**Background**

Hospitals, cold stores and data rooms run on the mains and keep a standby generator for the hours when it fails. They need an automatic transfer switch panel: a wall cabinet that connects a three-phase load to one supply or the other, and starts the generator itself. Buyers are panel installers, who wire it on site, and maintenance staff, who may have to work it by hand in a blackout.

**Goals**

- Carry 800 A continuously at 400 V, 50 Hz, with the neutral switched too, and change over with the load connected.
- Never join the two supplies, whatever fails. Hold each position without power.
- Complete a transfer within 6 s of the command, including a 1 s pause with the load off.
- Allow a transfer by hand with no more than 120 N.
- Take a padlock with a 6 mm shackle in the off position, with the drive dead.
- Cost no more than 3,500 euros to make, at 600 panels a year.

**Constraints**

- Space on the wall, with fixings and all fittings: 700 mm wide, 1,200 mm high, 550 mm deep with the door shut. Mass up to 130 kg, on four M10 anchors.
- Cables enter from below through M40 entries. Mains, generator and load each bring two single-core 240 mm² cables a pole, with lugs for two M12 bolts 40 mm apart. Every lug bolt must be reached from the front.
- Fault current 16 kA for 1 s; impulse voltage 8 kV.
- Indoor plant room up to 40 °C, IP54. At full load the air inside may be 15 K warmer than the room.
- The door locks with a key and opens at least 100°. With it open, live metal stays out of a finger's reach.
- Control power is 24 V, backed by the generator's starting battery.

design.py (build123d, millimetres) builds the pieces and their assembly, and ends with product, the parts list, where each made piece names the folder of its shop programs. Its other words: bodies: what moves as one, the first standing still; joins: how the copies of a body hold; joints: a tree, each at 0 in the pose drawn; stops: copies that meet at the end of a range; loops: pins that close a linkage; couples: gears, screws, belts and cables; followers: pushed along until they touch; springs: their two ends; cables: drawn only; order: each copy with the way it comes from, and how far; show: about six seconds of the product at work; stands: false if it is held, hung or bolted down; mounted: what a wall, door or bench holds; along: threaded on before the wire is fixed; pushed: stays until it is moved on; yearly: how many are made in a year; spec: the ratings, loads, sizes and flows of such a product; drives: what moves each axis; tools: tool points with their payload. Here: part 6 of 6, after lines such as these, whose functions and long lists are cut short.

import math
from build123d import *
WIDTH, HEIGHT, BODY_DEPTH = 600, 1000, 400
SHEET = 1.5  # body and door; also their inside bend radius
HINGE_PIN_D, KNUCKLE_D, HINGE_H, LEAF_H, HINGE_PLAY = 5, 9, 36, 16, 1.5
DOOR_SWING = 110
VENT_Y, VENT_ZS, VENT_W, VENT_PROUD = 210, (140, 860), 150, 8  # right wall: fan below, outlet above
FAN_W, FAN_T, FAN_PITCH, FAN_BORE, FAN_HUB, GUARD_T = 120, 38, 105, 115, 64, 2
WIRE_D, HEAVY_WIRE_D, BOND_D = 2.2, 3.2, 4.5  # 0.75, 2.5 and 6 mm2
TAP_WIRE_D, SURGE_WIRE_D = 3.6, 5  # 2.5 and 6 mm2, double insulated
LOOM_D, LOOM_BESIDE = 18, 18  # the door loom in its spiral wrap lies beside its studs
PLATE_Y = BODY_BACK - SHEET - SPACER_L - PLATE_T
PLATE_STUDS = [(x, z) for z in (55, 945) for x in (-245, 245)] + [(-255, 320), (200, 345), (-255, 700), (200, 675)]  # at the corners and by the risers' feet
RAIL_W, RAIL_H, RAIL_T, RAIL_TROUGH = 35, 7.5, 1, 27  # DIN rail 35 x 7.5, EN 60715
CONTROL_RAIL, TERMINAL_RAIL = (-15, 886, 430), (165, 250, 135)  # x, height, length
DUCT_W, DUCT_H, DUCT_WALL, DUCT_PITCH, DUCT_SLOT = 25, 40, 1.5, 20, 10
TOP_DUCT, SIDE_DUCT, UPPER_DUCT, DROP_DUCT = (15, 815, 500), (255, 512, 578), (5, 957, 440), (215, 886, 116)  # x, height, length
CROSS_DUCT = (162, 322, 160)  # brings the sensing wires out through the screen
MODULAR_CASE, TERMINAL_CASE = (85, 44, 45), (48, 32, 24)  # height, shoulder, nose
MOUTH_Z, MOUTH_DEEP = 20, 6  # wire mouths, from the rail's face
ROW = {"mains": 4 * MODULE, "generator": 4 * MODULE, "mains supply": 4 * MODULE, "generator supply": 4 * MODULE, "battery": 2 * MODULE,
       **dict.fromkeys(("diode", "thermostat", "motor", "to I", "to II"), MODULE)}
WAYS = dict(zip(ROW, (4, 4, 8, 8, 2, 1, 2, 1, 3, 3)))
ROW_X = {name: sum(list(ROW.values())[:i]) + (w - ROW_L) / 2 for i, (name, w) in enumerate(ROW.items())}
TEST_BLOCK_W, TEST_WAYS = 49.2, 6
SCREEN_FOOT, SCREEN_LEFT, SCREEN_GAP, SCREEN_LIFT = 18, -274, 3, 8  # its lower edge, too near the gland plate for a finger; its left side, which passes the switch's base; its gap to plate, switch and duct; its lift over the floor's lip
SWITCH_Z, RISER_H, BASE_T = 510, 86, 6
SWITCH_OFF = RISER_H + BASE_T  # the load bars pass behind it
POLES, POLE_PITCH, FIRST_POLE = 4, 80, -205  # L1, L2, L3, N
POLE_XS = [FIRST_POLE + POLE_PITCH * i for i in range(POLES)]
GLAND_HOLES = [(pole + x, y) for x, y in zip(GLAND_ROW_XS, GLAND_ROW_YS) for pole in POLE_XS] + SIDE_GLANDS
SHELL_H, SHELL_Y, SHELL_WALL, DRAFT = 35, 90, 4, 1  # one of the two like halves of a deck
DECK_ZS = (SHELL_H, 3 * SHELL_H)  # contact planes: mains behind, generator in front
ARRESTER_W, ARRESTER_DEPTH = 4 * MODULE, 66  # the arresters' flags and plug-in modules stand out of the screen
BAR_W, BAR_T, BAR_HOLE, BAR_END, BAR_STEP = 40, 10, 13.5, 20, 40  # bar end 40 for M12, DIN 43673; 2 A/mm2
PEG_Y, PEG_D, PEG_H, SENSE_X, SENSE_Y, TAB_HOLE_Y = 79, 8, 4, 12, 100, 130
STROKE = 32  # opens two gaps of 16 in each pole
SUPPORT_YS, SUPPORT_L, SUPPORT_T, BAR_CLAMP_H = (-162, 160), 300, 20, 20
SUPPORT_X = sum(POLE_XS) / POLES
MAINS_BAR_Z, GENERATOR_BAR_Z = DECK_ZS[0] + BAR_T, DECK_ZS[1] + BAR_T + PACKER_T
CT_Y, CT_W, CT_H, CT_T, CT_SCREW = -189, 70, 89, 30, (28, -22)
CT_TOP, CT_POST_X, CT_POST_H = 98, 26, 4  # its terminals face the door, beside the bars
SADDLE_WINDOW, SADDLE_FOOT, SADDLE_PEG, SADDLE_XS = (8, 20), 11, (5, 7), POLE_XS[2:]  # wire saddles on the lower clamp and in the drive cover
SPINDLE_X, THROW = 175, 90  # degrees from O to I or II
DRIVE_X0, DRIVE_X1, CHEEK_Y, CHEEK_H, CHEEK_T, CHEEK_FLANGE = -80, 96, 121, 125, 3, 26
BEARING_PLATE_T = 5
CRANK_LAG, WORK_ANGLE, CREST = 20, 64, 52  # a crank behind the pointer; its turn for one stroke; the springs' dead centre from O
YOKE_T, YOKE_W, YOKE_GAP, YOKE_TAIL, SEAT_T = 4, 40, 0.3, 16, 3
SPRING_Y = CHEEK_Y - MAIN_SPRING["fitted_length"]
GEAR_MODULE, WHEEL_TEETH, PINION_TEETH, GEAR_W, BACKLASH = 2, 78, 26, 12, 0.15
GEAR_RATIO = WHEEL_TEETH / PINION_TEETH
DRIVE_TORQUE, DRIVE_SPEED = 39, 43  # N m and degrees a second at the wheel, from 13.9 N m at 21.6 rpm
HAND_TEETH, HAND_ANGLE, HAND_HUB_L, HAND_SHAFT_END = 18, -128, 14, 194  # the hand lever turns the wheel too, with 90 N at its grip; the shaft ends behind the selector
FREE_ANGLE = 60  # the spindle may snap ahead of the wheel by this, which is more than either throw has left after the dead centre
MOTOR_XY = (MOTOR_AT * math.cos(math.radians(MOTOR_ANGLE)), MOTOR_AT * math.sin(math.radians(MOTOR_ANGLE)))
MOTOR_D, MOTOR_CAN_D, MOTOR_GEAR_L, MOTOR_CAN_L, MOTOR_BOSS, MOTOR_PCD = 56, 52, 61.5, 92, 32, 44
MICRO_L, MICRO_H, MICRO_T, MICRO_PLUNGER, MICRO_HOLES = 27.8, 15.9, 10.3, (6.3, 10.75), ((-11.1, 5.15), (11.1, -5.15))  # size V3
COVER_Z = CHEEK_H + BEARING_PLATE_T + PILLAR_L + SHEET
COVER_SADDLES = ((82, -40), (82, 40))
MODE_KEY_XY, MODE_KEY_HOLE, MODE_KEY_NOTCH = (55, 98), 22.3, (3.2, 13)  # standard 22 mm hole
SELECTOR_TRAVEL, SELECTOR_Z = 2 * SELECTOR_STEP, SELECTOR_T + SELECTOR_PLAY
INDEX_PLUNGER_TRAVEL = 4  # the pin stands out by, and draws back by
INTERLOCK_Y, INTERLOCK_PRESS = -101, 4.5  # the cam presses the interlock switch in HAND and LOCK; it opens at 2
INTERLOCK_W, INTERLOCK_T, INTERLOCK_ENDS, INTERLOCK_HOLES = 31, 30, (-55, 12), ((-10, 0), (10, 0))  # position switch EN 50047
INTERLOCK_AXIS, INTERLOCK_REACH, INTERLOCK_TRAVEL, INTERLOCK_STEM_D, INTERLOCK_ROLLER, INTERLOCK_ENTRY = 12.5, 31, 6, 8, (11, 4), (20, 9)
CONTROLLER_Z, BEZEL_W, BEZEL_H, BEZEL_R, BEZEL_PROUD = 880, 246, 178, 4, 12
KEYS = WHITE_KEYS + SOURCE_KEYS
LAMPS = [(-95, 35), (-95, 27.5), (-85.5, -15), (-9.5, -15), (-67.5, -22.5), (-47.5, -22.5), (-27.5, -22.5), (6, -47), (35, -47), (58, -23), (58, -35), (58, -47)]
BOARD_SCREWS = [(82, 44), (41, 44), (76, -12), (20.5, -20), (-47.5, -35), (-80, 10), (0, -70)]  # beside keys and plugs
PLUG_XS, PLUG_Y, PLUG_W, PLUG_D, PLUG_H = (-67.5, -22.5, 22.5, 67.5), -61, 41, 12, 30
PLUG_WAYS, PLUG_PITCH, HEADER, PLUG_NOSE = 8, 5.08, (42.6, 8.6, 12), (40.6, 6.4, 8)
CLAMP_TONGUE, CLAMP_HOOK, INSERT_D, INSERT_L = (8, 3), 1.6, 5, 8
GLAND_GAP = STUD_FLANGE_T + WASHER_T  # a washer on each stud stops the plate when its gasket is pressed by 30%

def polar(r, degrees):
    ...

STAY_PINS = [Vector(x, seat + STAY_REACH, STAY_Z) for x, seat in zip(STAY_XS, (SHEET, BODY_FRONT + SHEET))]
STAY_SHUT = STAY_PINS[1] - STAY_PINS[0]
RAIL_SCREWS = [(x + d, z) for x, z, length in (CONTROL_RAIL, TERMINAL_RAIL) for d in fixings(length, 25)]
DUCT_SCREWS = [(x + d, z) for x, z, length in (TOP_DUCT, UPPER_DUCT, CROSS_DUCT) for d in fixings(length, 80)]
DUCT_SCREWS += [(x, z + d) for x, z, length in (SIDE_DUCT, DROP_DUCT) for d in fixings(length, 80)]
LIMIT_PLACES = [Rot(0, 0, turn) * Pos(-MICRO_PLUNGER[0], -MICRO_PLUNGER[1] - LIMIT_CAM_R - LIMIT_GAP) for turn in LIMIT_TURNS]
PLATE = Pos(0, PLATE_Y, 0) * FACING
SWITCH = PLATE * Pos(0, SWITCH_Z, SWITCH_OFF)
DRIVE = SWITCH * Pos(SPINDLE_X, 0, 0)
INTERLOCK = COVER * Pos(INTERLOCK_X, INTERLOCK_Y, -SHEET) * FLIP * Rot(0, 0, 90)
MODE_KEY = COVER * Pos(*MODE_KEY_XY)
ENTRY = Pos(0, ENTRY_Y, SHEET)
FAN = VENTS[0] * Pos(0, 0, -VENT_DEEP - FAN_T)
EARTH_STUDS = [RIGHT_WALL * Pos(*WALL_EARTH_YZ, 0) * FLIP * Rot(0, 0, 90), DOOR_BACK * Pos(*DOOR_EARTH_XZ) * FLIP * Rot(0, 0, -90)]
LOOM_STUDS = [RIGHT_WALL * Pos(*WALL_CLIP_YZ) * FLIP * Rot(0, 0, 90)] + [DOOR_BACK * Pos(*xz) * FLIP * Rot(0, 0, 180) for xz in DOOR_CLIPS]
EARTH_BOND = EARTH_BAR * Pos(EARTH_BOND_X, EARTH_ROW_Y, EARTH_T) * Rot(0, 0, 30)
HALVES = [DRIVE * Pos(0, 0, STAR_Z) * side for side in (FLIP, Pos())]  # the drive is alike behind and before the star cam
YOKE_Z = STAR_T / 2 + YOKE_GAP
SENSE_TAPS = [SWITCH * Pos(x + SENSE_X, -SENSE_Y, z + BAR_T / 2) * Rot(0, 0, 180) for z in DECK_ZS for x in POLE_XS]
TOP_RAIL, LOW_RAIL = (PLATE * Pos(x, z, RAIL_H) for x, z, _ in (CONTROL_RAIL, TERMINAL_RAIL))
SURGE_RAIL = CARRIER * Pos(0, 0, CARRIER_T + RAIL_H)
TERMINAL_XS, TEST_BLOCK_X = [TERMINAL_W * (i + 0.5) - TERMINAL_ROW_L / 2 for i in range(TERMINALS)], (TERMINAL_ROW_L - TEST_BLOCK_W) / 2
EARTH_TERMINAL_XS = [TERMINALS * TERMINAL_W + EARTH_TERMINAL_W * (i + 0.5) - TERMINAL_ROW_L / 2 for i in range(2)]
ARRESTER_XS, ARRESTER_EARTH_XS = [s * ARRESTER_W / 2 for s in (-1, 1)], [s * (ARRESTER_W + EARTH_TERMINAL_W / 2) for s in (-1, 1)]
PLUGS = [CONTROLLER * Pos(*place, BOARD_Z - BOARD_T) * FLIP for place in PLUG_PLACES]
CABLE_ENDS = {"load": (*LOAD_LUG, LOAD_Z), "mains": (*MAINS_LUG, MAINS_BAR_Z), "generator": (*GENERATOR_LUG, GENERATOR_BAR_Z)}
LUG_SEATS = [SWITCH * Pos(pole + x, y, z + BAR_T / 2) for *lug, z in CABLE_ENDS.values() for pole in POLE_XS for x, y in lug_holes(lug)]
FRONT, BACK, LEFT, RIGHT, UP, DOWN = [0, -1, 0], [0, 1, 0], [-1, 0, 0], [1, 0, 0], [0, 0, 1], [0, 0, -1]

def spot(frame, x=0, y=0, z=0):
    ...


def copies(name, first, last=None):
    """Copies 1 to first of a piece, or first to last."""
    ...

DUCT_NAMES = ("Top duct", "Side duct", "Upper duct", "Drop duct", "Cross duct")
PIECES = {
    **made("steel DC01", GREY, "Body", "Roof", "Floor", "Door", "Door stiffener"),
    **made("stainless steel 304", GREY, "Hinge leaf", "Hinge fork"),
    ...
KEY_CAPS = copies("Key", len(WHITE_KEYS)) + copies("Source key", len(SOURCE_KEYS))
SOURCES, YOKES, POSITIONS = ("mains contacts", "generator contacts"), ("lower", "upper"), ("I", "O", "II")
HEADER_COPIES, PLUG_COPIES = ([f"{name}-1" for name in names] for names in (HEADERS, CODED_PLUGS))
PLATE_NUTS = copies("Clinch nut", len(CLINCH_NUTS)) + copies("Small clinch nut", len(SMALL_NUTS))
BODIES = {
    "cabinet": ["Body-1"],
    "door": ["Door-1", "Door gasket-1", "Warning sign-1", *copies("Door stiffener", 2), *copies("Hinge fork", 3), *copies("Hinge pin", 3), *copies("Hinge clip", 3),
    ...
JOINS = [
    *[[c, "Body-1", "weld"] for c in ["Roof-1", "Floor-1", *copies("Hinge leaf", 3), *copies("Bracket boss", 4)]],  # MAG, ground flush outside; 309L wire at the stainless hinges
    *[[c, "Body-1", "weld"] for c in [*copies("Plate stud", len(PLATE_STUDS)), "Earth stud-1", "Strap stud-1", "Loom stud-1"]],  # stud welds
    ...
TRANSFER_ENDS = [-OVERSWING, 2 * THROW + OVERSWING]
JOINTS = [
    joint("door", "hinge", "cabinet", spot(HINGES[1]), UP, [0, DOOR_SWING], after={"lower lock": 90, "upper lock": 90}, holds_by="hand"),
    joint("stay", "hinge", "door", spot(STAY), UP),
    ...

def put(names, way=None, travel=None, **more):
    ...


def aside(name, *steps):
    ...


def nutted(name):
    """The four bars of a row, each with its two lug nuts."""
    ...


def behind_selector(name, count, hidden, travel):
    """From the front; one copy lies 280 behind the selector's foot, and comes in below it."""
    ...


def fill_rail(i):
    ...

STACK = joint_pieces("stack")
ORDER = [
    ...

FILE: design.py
    aside("plate", put("Mounting plate-1"), put(PLATE_NUTS, BACK),
          put(["Control rail-1", "Terminal rail-1"], FRONT), put(copies("Rail screw", len(RAIL_SCREWS)), FRONT), *fill_rail(0), *fill_rail(1),
          put([f"{name}-1" for name in DUCT_NAMES], FRONT, 150), put(copies("Duct screw", len(DUCT_SCREWS)), FRONT, 150), *[put(f"{name} lid-1", FRONT, 150) for name in DUCT_NAMES],
          put(copies("Current transformer", 3), FRONT, 150), put(copies("Transformer screw", 6), FRONT, 150), put(copies("Bar support", 2), FRONT, 150),
          *[put(bar, DOWN, 800) for bar in nutted("Load bar")], put("Rear guard-1", FRONT, 150), put(copies("Guard screw", 2), FRONT, 150),
          put(["Bar spacer-1", "Bar clamp-2"], FRONT, 150), put(copies("Support washer", 4, 6), FRONT, 150), put(copies("Upper support screw", 3), FRONT, 150),
          put("@switch", FRONT, 200), *behind_selector("Riser screw", 4, 3, 320), put("@lower clamp", FRONT),
          put(copies("Support rod", 3), FRONT, 320), put(copies("Support washer", 3), FRONT), put(copies("Support nut", 3), FRONT),
          put(STACK[0], FRONT, 250), put(STACK[1], FRONT, 300), put(STACK[2], path=[[0, 19, 0], [34, 0, 0]]), put(STACK[3], path=[[0, 16, 0], [34, 0, 0]]),
          put(copies("Lug washer", len(LUG_SEATS)), path=[[0, -40, 0], [-6, 0, 0], [0, -260, 0]]), put(copies("Lug bolt", len(LUG_SEATS)), FRONT, 300),
          put(copies("Earth spacer", 2), FRONT), put("@earth bar", FRONT), put(copies("Earth bar screw", 2), FRONT), put(copies("Screen post", 4), FRONT, 320)),
    put(copies("Plate spacer", len(PLATE_STUDS)), FRONT, 450), put("@plate", FRONT, 450), *behind_selector("Plate washer", len(PLATE_STUDS), 6, 450), *behind_selector("Plate nut", len(PLATE_STUDS), 6, 450),
    put("Earth strap-1", path=[[-16, 0, 0], [0, -60, 0], [-20, 0, 0], [0, -400, 0]]), put("Strap washer-1", FRONT, 400), put("Strap bolt-1", FRONT, 400),
    *[put(names, path=[[-40, 0, 0], [0, -400, 0]]) for names in ("Strap washer-2", "Strap nut-1", "Earth ring-1", "Toothed washer-1", "Earth nut-1", "Loom clip-1", "Loom nut-1")],
    put("Screen-1", path=[[0, -80, 0], [0, 0, SCREEN_LIFT], [0, -400, 0]]), put(copies("Screen washer", 4), FRONT, 200), put(copies("Screen screw", 4), FRONT, 200),
    aside("hand lever", put("Hand lever-1"), put("Lever socket-1", FRONT), put(["Ball plunger-1", "Plunger ball-1"], LEFT), put(["Grip pin-1", "Grip-1"], BACK)),
    aside("board", put("Controller board-1"), *[put([f"Tact switch-{i}", f"Tact button-{i}"], FRONT) for i in range(1, len(KEYS) + 1)],
          put(HEADER_COPIES, BACK), put("Display socket-1", FRONT)),
    *[aside(f"clamp {i}", put(f"Clamp insert-{i}"), put(f"Controller clamp-{i}", BACK)) for i in range(1, 5)],
    aside("controller", put("Bezel-1"), put("Window-1", FRONT), put("Overlay-1", FRONT), put(copies("Light pipe", len(LAMPS)), FRONT), put(["Display module-1", "Display glass-1"], BACK),
          put(copies("Display screw", 4), BACK), put(KEY_CAPS, BACK), put("Key seal-1", BACK), put("@board", BACK), put(copies("Board screw", len(BOARD_SCREWS)), BACK),  # each key is then pushed home
          put("Back cover-1", BACK), put(copies("Case screw", 4), BACK), put(PLUG_COPIES, BACK), put("Controller gasket-1", BACK)),
    aside("door", put("Door-1"), put([*copies("Door stiffener", 2), *copies("Hinge fork", 3), "Stay bracket-1", "Earth stud-2", "Lever stud-1", *copies("Loom stud", 2, 3)], BACK),
          put("Door gasket-1", BACK), put("Warning sign-1", FRONT), put(["Earth ring-2", *copies("Loom clip", 2, 3)], BACK), put("Toothed washer-2", BACK), put(["Earth nut-2", *copies("Loom nut", 2, 3)], BACK),
          put("Door stay-1", BACK), put("Stay pin-1", UP), put("Stay nut-1", DOWN),
          put("@controller", FRONT), *[put(f"@clamp {i}", path=[[0, -CLAMP_HOOK - 0.2, 0], [8 * side, 0, 0], [0, 60, 0]]) for i, side in enumerate((1, 1, -1, -1), 1)],
          put(copies("Clamp screw", 4), BACK), put(copies("Lock seal", 2), FRONT), *[put([f"Lock housing-{i}", f"Lock insert-{i}"], FRONT) for i in (1, 2)],
          put(copies("Lock nut", 2), BACK), put(copies("Lock cam", 2), BACK), put(copies("Lock screw", 2), BACK), put("@hand lever", BACK), put("Wing nut-1", BACK)),
    put(copies("Hinge pin", 3), path=[[0, 0, HINGE_H], [0, -60, 0]]),  # lifted while the door is offered up
    put("@door", path=[[15, 0, 0], [0, -160, 0]], aside={c: [0, 0, HINGE_H + 5] for c in copies("Hinge pin", 3)}), put(copies("Hinge clip", 3), LEFT, 8),
    *[put(name, path=[[0, 0, lift], [0, 40, 0], [0, 0, -110], [200, 0, 0], [0, VENT_Y - STAY_PINS[1].Y - 40, 0], [150, 0, 0]]) for name, lift in (("Stay pin-2", -20), ("Stay nut-2", 10))],  # through the upper vent's opening
    aside("outlet", put("Vent frame-2"), put("Vent gasket-2", LEFT)),
    aside("fan", put("Vent frame-1"), put("Vent gasket-1", LEFT), put(["Fan frame-1", "Fan rotor-1"], LEFT), put("Fan guard-1", LEFT), put(copies("Fan screw", 4), LEFT)),
    put("@fan", RIGHT, 100), put("@outlet", RIGHT), put(copies("Filter mat", 2), RIGHT), put(copies("Vent grille", 2), RIGHT),
]

# ---- Wiring
# Supplies: mains and generator, each 3 x 400/230 V 800 A, on the site's cables to the M12 bar ends;
#   230 V 6 A control from each source, through its control breaker, to a power supply of its own; the two sources meet nowhere;
#   24 V 3.8 A from whichever supply is live, backed by the generator's battery through terminals 1 and 2, the battery breaker and the diode.
#   The supplies are trimmed to the battery's float voltage. Plug E reads the battery between breaker and diode, so an open breaker or lead raises the alarm.
# Gear motor, 24 V 2.2 A: motor breaker, then one lead from each motor relay; the two reverse it and, at rest, short it.
#   The mode key and the selector's interlock switch lie in series in one lead. Their second contacts, in series too, report AUTO to plug D.
# Motor relay coils: +24 V through the limit switch of their end position, switched to 0 V by the controller.
# Limit switches I, O, II: +24 V in either mode, to the controller's plug D.
# Engine start (plug D, terminals 3, 4) and alarm (plug E, terminals 5, 6): volt-free contacts that also close when the controller loses its supply.
# Surge arresters: 6 mm2 from the lower fixed contacts, and to an earth terminal beside each, 0.4 m in all; they have their own fuses.
# Voltage sensing: from the arresters' terminals through the control breakers to plugs A and B; ahead of the breakers the wire is short-circuit proof and under 3 m.
# Current transformers: 2.5 mm2 through the shorting block, where their S2 ends are bridged and earthed, to plug C, which also takes the 24 V.
# Fan, 24 V 7 W: thermostat, terminals 7 and 8.
# Earth: bar to body by the strap; body to door, and bar through the earth terminals to the arresters' rail, by 6 mm2.
# Guards: the door takes a key; behind it screen and rear guard cover the bare bars and the drive cover the gears, and all take a tool.
#   A padlock through selector and hasp keeps the switch in O, the motor cut off and the hand shaft covered.

BROWN, BLACK, SLATE, BLUE, RED, NAVY, WHITE, GREEN = (f"{c} plastic" for c in ("#6b4226", "black", "grey", "#4a90d9", "red", "#1f2f7a", "white", "#8db600"))
PHASES = (BROWN, BLACK, SLATE, BLUE)
UPPER, DROP, TOP, SIDE, CROSS = range(5)  # the ducts, in the order in which they meet
DUCT_CORNERS = [(DROP_DUCT[0], UPPER_DUCT[1]), (DROP_DUCT[0], TOP_DUCT[1]), (SIDE_DUCT[0], TOP_DUCT[1]), (SIDE_DUCT[0], CROSS_DUCT[1])]
WIRE_Z, LANE, TAP_LANE = RAIL_H + MOUTH_Z, 2.5, 3.7  # wires lie side by side in lanes


def on(frame, *points):
    return [(frame * Pos(*p)).position for p in points]


def knot(body, point, way):
    return [body, [round(v, 2) for v in point], [round(v, 3) for v in way]]


def rounded(corners, d=WIRE_D, body="cabinet"):
    """Straight runs through the corners, with bends of four diameters' radius where there is room."""
    knots = [knot(body, corners[0], (corners[1] - corners[0]).normalized())]
    for a, b, c in zip(corners, corners[1:], corners[2:]):
        into, out = (b - a).normalized(), (c - b).normalized()
        cut = min(4 * d, 0.48 * (b - a).length, 0.48 * (c - b).length)
        knots += [knot(body, b - into * cut, into), knot(body, b + out * cut, out)]
    return knots + [knot(body, corners[-1], (corners[-1] - corners[-2]).normalized())]


def mouth_end(x, edge, duct):
    """A wire's end is its duct and its corners from the terminal into that duct. This one leaves a case's edge for the nearest slot."""
    middle, height, length = {UPPER: UPPER_DUCT, TOP: TOP_DUCT, CROSS: CROSS_DUCT}[duct]
    side, off = math.copysign(1, height - edge), (x - middle + length / 2) % DUCT_PITCH - DUCT_PITCH / 2
    slot = x - 0.7 * off
    return duct, on(PLATE, (x, edge - side * MOUTH_DEEP, WIRE_Z), (x, edge + side, WIRE_Z), (slot, edge + side * DUCT_W / 2, WIRE_Z), (slot, height, WIRE_Z))


def clamp_end(device, side, way):
    """At a device on the control rail, above (1) or below (-1)."""
    x = way_x(CONTROL_RAIL[0] + ROW_X[device], ROW[device], WAYS[device], way)
    return mouth_end(x, CONTROL_RAIL[1] + side * MODULAR_CASE[0] / 2, UPPER if side > 0 else TOP)


def side_end(corners):
    """An end that enters the side duct level with its last corner."""
    return SIDE, corners + [Vector(SIDE_DUCT[0], corners[-1].Y, corners[-1].Z)]


def terminal_end(x):
    return mouth_end(TERMINAL_RAIL[0] + x, TERMINAL_RAIL[1] + TERMINAL_CASE[0] / 2, CROSS)


def way_x(middle, width, ways, way):
    return middle + width * ((way + 0.5) / ways - 0.5)


def lower_mouth(rail, x, case, drop):
    """Out of a case's lower mouth, and down by so much."""
    return on(rail, (x, MOUTH_DEEP - case[0] / 2, MOUTH_Z), (x, -case[0] / 2 - drop, MOUTH_Z))


def test_end(way):
    """From under the shorting block into the foot of the side duct."""
    corners = lower_mouth(LOW_RAIL, TEST_XS[way], TERMINAL_CASE, 10 + TAP_LANE * (TEST_WAYS - 1 - way))
    x = SIDE_DUCT[0] + TAP_LANE * ((TEST_WAYS - 1) / 2 - way)
    return SIDE, corners + on(PLATE, (x, corners[-1].Z, WIRE_Z), (x, TERMINAL_RAIL[1], WIRE_Z))


def arrester_mouth(source, pole, beside):
    return lower_mouth(SURGE_RAIL, way_x(ARRESTER_XS[source], ARRESTER_W, POLES, pole) + beside, MODULAR_CASE, 30)


def surge_lead(deck, pole):
    """From a fixed contact, forward between bar and barrier, and over the front deck to its arrester."""
    lug = on(SENSE_TAPS[POLES * deck + pole], (20, 0, 2.6))
    x, z = POLE_XS[pole] - 30 - SURGE_WIRE_D * deck, DECK_ZS[1] + SHELL_H + WIRE_Z + SURGE_WIRE_D * (pole - 1)
    return lug + on(SWITCH, (x, -SENSE_Y, SWITCH.position.Y - lug[0].Y), (x, -SENSE_Y, z)) + arrester_mouth(deck, pole, -1.5)[::-1]


def surge_earth(source):
    """Over the top, from an arrester to the earth terminal beside it."""
    x, earth, top = way_x(ARRESTER_XS[source], ARRESTER_W, POLES, 1 + source), ARRESTER_EARTH_XS[source], MODULAR_CASE[0] / 2
    return on(SURGE_RAIL, (x, top - MOUTH_DEEP, MOUTH_Z), (x, top + 22, MOUTH_Z), (earth, top + 22, MOUTH_Z), (earth, TERMINAL_CASE[0] / 2 - MOUTH_DEEP, MOUTH_Z))


def saddle_end(corners, saddle, beside, layer):
    """From the arresters' rail through the saddles on the bar clamp, and back along the combs' ends to the duct."""
    outer = TAP_LANE * layer
    x, y, z = SADDLE_XS[saddle] - 25, SUPPORT_YS[0] + TAP_LANE * beside, GENERATOR_BAR_Z + BAR_CLAMP_H + SADDLE_FOOT + TAP_LANE / 2 + outer
    turn, low, duct = SUPPORT_X + SUPPORT_L / 2 + TAP_LANE / 2 + outer, 6 + outer - SWITCH_OFF, CROSS_DUCT[1] - SWITCH_Z + TAP_LANE * beside
    back = min(turn, CROSS_DUCT[0] - CROSS_DUCT[2] / 2 - TAP_LANE)
    return CROSS, corners + on(SWITCH, (x, y, z), (turn, y, z), (turn, y, 0), (back, duct, low + DUCT_H), (back, duct, low), (turn + 30, duct, low))


def transformer_end(pole, post):
    """Along the comb, over the transformers' tops, and back to the duct beyond the neutral bar."""
    x, y = POLE_XS[pole] + CT_POST_X * (2 * post - 1), SWITCH_Z + CT_Y
    run, z, turn = y + CT_T / 2 - TAP_LANE * post, CT_TOP + CT_POST_H / 2 + TAP_LANE * (2 - pole), SUPPORT_X + SUPPORT_L / 2 - TAP_LANE / 2
    duct, low = CROSS_DUCT[1] + TAP_LANE * (pole - 1), 24 + TAP_LANE * post
    return CROSS, on(PLATE, (x, y + 2.75, CT_TOP + CT_POST_H / 2), (x, run, z), (turn, run, z), (turn, duct, z - 30), (turn, duct, low), (turn + 40, duct, low))


def motor_end(side):
    x, y, z = MOTOR_XY[0], MOTOR_XY[1] + side * 17, CHEEK_H - MOTOR_GEAR_L - MOTOR_CAN_L - 6
    return side_end(on(DRIVE, (x, y, z), (x, y + side * 3, z - 28)))


def drive_end(corners, i):
    """An end in the drive, which leaves through the bush in the base."""
    x, y, _ = Vector(MODE_KEY_XY) + Vector(polar(5.5, 36 * i))
    level = SWITCH.position.Y - corners[-1].Y
    return side_end(corners + on(DRIVE, (x, y, min(level, CHEEK_H + BEARING_PLATE_T + 8)), (x, y, -20), (x - 4, MODE_KEY_XY[1] - 6, 10 + LANE * i - SWITCH_OFF)))


def limit_tab(i, tab):
    """The tip of a limit switch's common, closed or open tab, and a corner before it."""
    x, y, dx, dy = {"common": (-9, -MICRO_H / 2 - 8, 0, -8), "closed": (MICRO_L / 2 + 8, 4.5, 16, 0), "open": (MICRO_L / 2 + 8, -1.5, 22, 0)}[tab]
    return on(DRIVE * LIMIT_PLACES[i], (x, y, MICRO_T / 2), (x + dx, y + dy, MICRO_T / 2))


def key_screw(block, side):
    return on(MODE_KEY, (block * 6.2, side * 3, -45))


def interlock_lead(contact, side):
    """From one of the interlock switch's two contacts through the saddles in the cover, to a corner under the mode key."""
    across, deep = side * LANE / 2, INTERLOCK_T / 2 + contact * LANE / 2
    x, last, z = COVER_SADDLES[1][0] + across, COVER_SADDLES[1][1], COVER_Z - SHEET - deep
    return on(INTERLOCK, (across, INTERLOCK_ENDS[0] + INTERLOCK_ENTRY[1], deep)) + on(
        DRIVE, (x, INTERLOCK_Y - across, z), (x, last + 15, z), (MODE_KEY_XY[0] + 2 * contact * LANE + across, MODE_KEY_XY[1] - 26, CHEEK_H + BEARING_PLATE_T + 8))

def ducted(one, other, lane):
    """The corners of a wire from one end through the ducts to the other."""
    (first, start), (last, end) = one, other
    across, up = LANE * (lane % 3 - 1), 10 + LANE * (lane // 3 % 10)
    turns = DUCT_CORNERS[first:last] + DUCT_CORNERS[last:first][::-1]
    return start + on(PLATE, *[(x + across, z + across, up) for x, z in turns]) + end[::-1]


LOOM_START = Vector(TOP_DUCT[0] + TOP_DUCT[2] / 2, PLATE_Y - DUCT_H / 2, TOP_DUCT[1])
WALL_EYE, LOW_EYE, HIGH_EYE = (on(stud, (LOOM_BESIDE, 0, LOOM_D / 2 + 2))[0] for stud in LOOM_STUDS)
LOOM = [(body, Plane(origin, across, way)) for body, origin, way, across in (  # it twists in the upright run beside the hinges
    ("cabinet", (WALL_EYE.X, LOOM_START.Y, LOOM_START.Z - 27), DOWN, RIGHT), ("cabinet", (WALL_EYE.X, LOOM_START.Y - 35, WALL_EYE.Z), FRONT, RIGHT),
    ("cabinet", WALL_EYE, FRONT, RIGHT), ("cabinet", (252, 42, WALL_EYE.Z - 70), DOWN, RIGHT),
    ("door", (240, 42, LOW_EYE.Z - 20), DOWN, RIGHT), ("door", (195, 36, LOW_EYE.Z - 65), LEFT, DOWN),
    ("door", LOW_EYE - Vector(0, 0, 8), UP, LEFT), ("door", HIGH_EYE + Vector(0, 0, 8), UP, LEFT), ("door", (108, 58, CONTROLLER_Z + PLUG_Y - 40), LEFT, DOWN))]


def door_wire(end, plug, way, lane):
    """From an end on the plate, in the loom, to a way of one of the controller's plugs."""
    u, v = polar(1.5 * math.sqrt(lane + 0.5), 137.5 * lane)
    start = LOOM_START + Vector(0, -v, u)
    corners = ducted(end, (TOP, [start, start - Vector(25, 0, 0)]), lane)
    if end[0] >= SIDE:
        corners[-3:-1] = [Vector(SIDE_DUCT[0] - 3, start.Y, start.Z)]
    bundle = [knot(body, plane.from_local_coords((u, v)), plane.z_dir) for body, plane in LOOM]
    last = Vector(bundle.pop()[1])
    mouth = on(PLUGS[plug], (PLUG_PITCH * (way - (PLUG_WAYS - 1) / 2), 0, PLUG_H - 8))[0]
    return rounded(corners) + bundle + rounded([last, Vector(mouth.X, last.Y, last.Z), Vector(mouth.X, last.Y, mouth.Z), mouth], body="door")


FEEDS, TEST_XS = ("mains", "generator"), [way_x(TEST_BLOCK_X, TEST_BLOCK_W, TEST_WAYS, way) for way in range(TEST_WAYS)]
PLUS, MINUS = ([clamp_end(f"{source} supply", 1, first + way) for source in FEEDS for way in range(4)] for first in (0, 4))
TAP_WIRES = [(PHASES[pole], saddle_end(arrester_mouth(i, pole, 2), i, i - 0.5, POLES - 1 - pole), clamp_end(source, -1, pole)) for i, source in enumerate(FEEDS) for pole in range(POLES)]
HEAVY_WIRES = [
    *[(PHASES[pole], transformer_end(pole, post), terminal_end(TEST_XS[2 * pole + post])) for pole in range(3) for post in (0, 1)],
    (GREEN, terminal_end(TEST_XS[-1]), terminal_end(EARTH_TERMINAL_XS[1])),
]
PLATE_WIRES = [
    *[(PHASES[pole], clamp_end(source, 1, pole), clamp_end(f"{source} supply", -1, way)) for source in FEEDS for way, pole in enumerate((0, 3))],
    (RED, PLUS[3], PLUS[4]), (NAVY, MINUS[3], MINUS[4]),
    (RED, PLUS[5], clamp_end("thermostat", 1, 0)), (RED, clamp_end("thermostat", -1, 0), terminal_end(TERMINAL_XS[6])), (NAVY, MINUS[5], terminal_end(TERMINAL_XS[7])),
    *[(NAVY, MINUS[i], clamp_end(device, 1, 1)) for i, device in enumerate(("battery", "to I", "to II"))],
    (RED, clamp_end("battery", 1, 0), clamp_end("diode", 1, 0)), (RED, clamp_end("diode", -1, 0), PLUS[0]),
    (RED, PLUS[1], clamp_end("motor", 1, 0)), *[(RED, clamp_end("motor", -1, 0), clamp_end(relay, 1, 0)) for relay in ("to I", "to II")],
    (RED, clamp_end("battery", -1, 0), terminal_end(TERMINAL_XS[0])), (NAVY, clamp_end("battery", -1, 1), terminal_end(TERMINAL_XS[1])),
    (RED, clamp_end("to I", -1, 0), drive_end(key_screw(1, 1), 1)),
    (RED, drive_end(interlock_lead(1, -1), 8), motor_end(1)), (NAVY, clamp_end("to II", -1, 0), motor_end(-1)),
    (RED, PLUS[2], drive_end(key_screw(-1, 1), 4)),
    (RED, PLUS[6], drive_end(limit_tab(2, "common"), 9)),
    (WHITE, drive_end(limit_tab(0, "closed"), 7), clamp_end("to I", -1, 2)),
    (WHITE, drive_end(limit_tab(2, "closed") + on(DRIVE, (-22, 94, 9)), 5), clamp_end("to II", -1, 2)),
]
DOOR_WIRES = [
    *[(HEAVY_WIRE_D, PHASES[way // 2], test_end(way), 2, way) for way in range(TEST_WAYS)],
    *[(WIRE_D, *wire) for wire in (
        *[(PHASES[pole], clamp_end(source, 1, pole), plug, 2 * pole) for plug, source in enumerate(FEEDS) for pole in range(POLES)],
        (RED, PLUS[7], 2, 6), (NAVY, MINUS[7], 2, 7), (WHITE, clamp_end("to I", 1, 2), 3, 0), (WHITE, clamp_end("to II", 1, 2), 3, 1),
        (WHITE, drive_end(limit_tab(0, "open"), 0), 3, 2),
        (WHITE, drive_end(limit_tab(1, "open") + on(DRIVE, (-58, -38, 2), (-58, 102, 4)), 2), 3, 3),
        (WHITE, drive_end(limit_tab(2, "open") + on(DRIVE, (-52, 45, 5), (-52, 98, 5)), 3), 3, 4),
        *[(WHITE, terminal_end(TERMINAL_XS[i]), 3, i + 3) for i in (2, 3)], (WHITE, drive_end(interlock_lead(-1, 1), 6), 3, 7),
        (RED, clamp_end("diode", 1, 0), 4, 0), *[(WHITE, terminal_end(TERMINAL_XS[i]), 4, i + 2) for i in (4, 5)])],
]
DRIVE_WIRES = [  # round the three limit switches, and from the mode key to the interlock switch
    limit_tab(2, "common") + on(DRIVE, (-55, 55, 14)) + limit_tab(1, "common")[::-1],
    limit_tab(1, "common") + on(DRIVE, (-55, -55, 14)) + limit_tab(0, "common")[::-1],
    *[interlock_lead(block, block) + on(MODE_KEY, (block * 6.2, -8, -53)) + key_screw(block, -1) for block in (1, -1)],
]
FAN_LEADS = [on(FAN, (FAN_W / 2, 45 + 3 * i, 2.5), (FAN_W / 2 + 25, 45 + 3 * i, 2.5)) + lower_mouth(LOW_RAIL, x, TERMINAL_CASE, 12)[::-1] for i, x in enumerate(TERMINAL_XS[6:])]
BODY_LUG, DOOR_LUG, BAR_LUG = (on(seat, (24, 0, 3.1), (40, 0, 3.1)) for seat in [*EARTH_STUDS, EARTH_BOND])
EARTH_WIRES = [BAR_LUG + lower_mouth(LOW_RAIL, EARTH_TERMINAL_XS[0], TERMINAL_CASE, 24)[::-1], surge_earth(0), surge_earth(1),
               ducted(saddle_end(lower_mouth(SURGE_RAIL, ARRESTER_EARTH_XS[1], TERMINAL_CASE, 30), 1, 0, POLES), terminal_end(EARTH_TERMINAL_XS[0]), 0)]

CABLES = [
    *[{"d": d, "finish": colour, "through": rounded(ducted(one, other, lane), d)}
      for lane, (d, colour, one, other) in enumerate((d, *wire) for d, wires in ((TAP_WIRE_D, TAP_WIRES), (HEAVY_WIRE_D, HEAVY_WIRES), (WIRE_D, PLATE_WIRES)) for wire in wires)],
    *[{"d": d, "finish": colour, "through": door_wire(*ends, lane)} for lane, (d, colour, *ends) in enumerate(DOOR_WIRES)],
    *[{"d": WIRE_D, "finish": RED, "through": rounded(corners)} for corners in DRIVE_WIRES],
    *[{"d": WIRE_D, "finish": colour, "through": rounded(corners)} for colour, corners in zip((RED, NAVY), FAN_LEADS)],
    *[{"d": SURGE_WIRE_D, "finish": PHASES[pole], "through": rounded(surge_lead(deck, pole), SURGE_WIRE_D)} for deck in range(len(FEEDS)) for pole in range(POLES)],
    *[{"d": BOND_D, "finish": GREEN, "through": rounded(corners, BOND_D)} for corners in EARTH_WIRES],
    {"d": BOND_D, "finish": GREEN, "through": [knot("cabinet", BODY_LUG[0], DOWN), knot("cabinet", (240, 70, BODY_LUG[0].Z - 85), DOWN),
                                               knot("door", (250, 30, DOOR_LUG[0].Z + 60), DOWN), knot("door", DOOR_LUG[0], DOWN)]},
    {"d": LOOM_D, "finish": BLACK, "through": [knot(body, plane.origin, plane.z_dir) for body, plane in LOOM]},  # the spiral wrap
]

product = {
    "name": "Automatic transfer switch panel, 400 V 800 A, four poles",
    "yearly": 600,
    "pieces": PIECES,
    "bodies": BODIES,
    "joins": JOINS,
    "joints": JOINTS,
    "stops": [
        {"joint": "door", "at": DOOR_SWING, "between": ["Door stay-1", "Stay pin-2"]},
        *[{"joint": "transfer", "at": end, "between": ["Crank pin-2", f"Stop block-{i}"]} for i, end in enumerate(TRANSFER_ENDS, 1)],
        *[{"joint": "snap", "at": end, "between": ["Crank pin-3", "Gear wheel-1"]} for end in (0, FREE_ANGLE)],
        {"joint": SOURCES[0], "at": 0, "between": ["Slotted link-1", "Buffer-1"]},
        {"joint": SOURCES[0], "at": STROKE, "between": ["Slotted link-1", "Buffer-5"]},
        {"joint": SOURCES[1], "at": 0, "between": ["Slotted link-2", "Buffer-6"]},
        {"joint": SOURCES[1], "at": STROKE, "between": ["Slotted link-2", "Buffer-2"]},
        *[{"joint": "selector", "at": end, "between": ["Selector-1", f"Selector pin-{i}"]} for i, end in enumerate((0, SELECTOR_TRAVEL), 1)],
    ],
    "loops": [{"between": ["stay", "cabinet"], "type": "slot", "at": spot(Pos(STAY_PINS[1])), "axis": UP, "along": list(STAY_SHUT.normalized())}],
    "couples": [{"follows": "pinion", "drive": "transfer", "ratio": -GEAR_RATIO, "between": ["Pinion-1", "Gear wheel-1"]},
                {"follows": "hand shaft", "drive": "transfer", "ratio": -WHEEL_TEETH / HAND_TEETH, "between": ["Hand pinion-1", "Gear wheel-1"]}],
    "followers": [
        *[{"joint": source, "between": [f"Slotted link-{i}", f"Crank pin-{i}"], "pushed": True} for i, source in enumerate(SOURCES, 1)],
        *[{"joint": f"{side} yoke", "between": [f"Roller outer ring-{i}", "Star cam-1"], "toward": -1} for i, side in enumerate(YOKES, 1)],
        *[{"joint": f"limit {position}", "between": [f"Limit plunger-{i}", "Limit cam-1"], "toward": -1} for i, position in enumerate(POSITIONS, 1)],
        {"joint": "interlock", "between": ["Interlock plunger-1", "Selector cam-1"], "toward": -1},
    ],
    "springs": [{"copy": f"Main spring-{i}", "from": ["cabinet", spot(half, 0, CHEEK_Y, YOKE_Z + YOKE_T / 2)], "to": [f"{side} yoke", spot(half, 0, SPRING_Y, YOKE_Z + YOKE_T / 2)]}
                for i, (side, half) in enumerate(zip(YOKES, HALVES), 1)],
    "drives": [
        {"joint": "transfer", "by": ["Gear motor-1", "Motor shaft-1"], "rated": DRIVE_TORQUE, "peak": 2 * DRIVE_TORQUE, "speed": DRIVE_SPEED, "brake": False},
        {"joint": "fan", "by": ["Fan frame-1", "Fan rotor-1"], "rated": 0.015, "peak": 0.02, "speed": 16200, "brake": False},
    ],
    "tools": [],
    "stands": False,
    "mounted": copies("Wall bracket", 4),
    "cables": CABLES,
    "order": ORDER,
    "show": [
        {"move": {"lower lock": 90, "upper lock": 90}, "seconds": 0.5},
        {"move": {"door": DOOR_SWING}, "seconds": 1.5},
        {"move": {"transfer": THROW - CREST, "fan": 720}, "seconds": 1, "steady": True},
        {"move": {"snap": CREST, "fan": 900}, "seconds": 0.25, "steady": True},
        {"move": {"transfer": THROW, "snap": 0, "fan": 1620}, "seconds": 1, "steady": True},
        *[{"move": move, "seconds": 0.25} for end in (SELECTOR_TRAVEL, 0) for move in ({"index pin": INDEX_PLUNGER_TRAVEL}, {"selector": end}, {"index pin": 0})],
        {"move": {"transfer": THROW + CREST, "fan": 2340}, "seconds": 1, "steady": True},
        {"move": {"snap": THROW - CREST, "fan": 2520}, "seconds": 0.25, "steady": True},
        {"move": {"fan": 2880}, "seconds": 0.5, "steady": True},
    ],
    "spec": {
        "volts": 400, "amps": 800, "hz": 50, "ka": 16, "bil_kv": 8, "watts_lost": 260, "cooling": "AF", "ip": "IP54",
        "size": [WIDTH + VENT_PROUD, None, HEIGHT],
        "work": [{"drive": "transfer", "by": "motor", "out": source, "travel": STROKE, "newtons": 420, "rated": 1000 * DRIVE_TORQUE} for source in SOURCES],  # 24 blades drag on their knives
        "mates": [
            ["Control rail-1", "DIN rail"], ["Terminal rail-1", "DIN rail"], ["Arrester rail-1", "DIN rail"],
            ["Control breaker-1", "DIN foot"], ["Terminal-1", "DIN foot"], ["Surge arrester-1", "DIN foot"],
            *[[f"{name.title()} bar-1", "bar end 40", spot(SWITCH, FIRST_POLE + x, y, z + BAR_T / 2), FRONT] for name, (x, y, z) in CABLE_ENDS.items()],
            ["Load bar-2", "bar 40x10"], ["Current transformer-1", "CT window 40"],
            ["Gland plate-1", "gland hole M40", spot(ENTRY, *GLAND_HOLES[0], GLAND_GAP), DOWN],
            ["Drive cover-1", "22 mm hole", spot(MODE_KEY), FRONT], ["Mode switch head-1", "22 mm device"],
        ],
        "swap": {"pull": FRONT, "grip": "Bezel-1", "release": "four clamp screws", "live": False, "tools": True},
        "grams": 110000,
    },
}
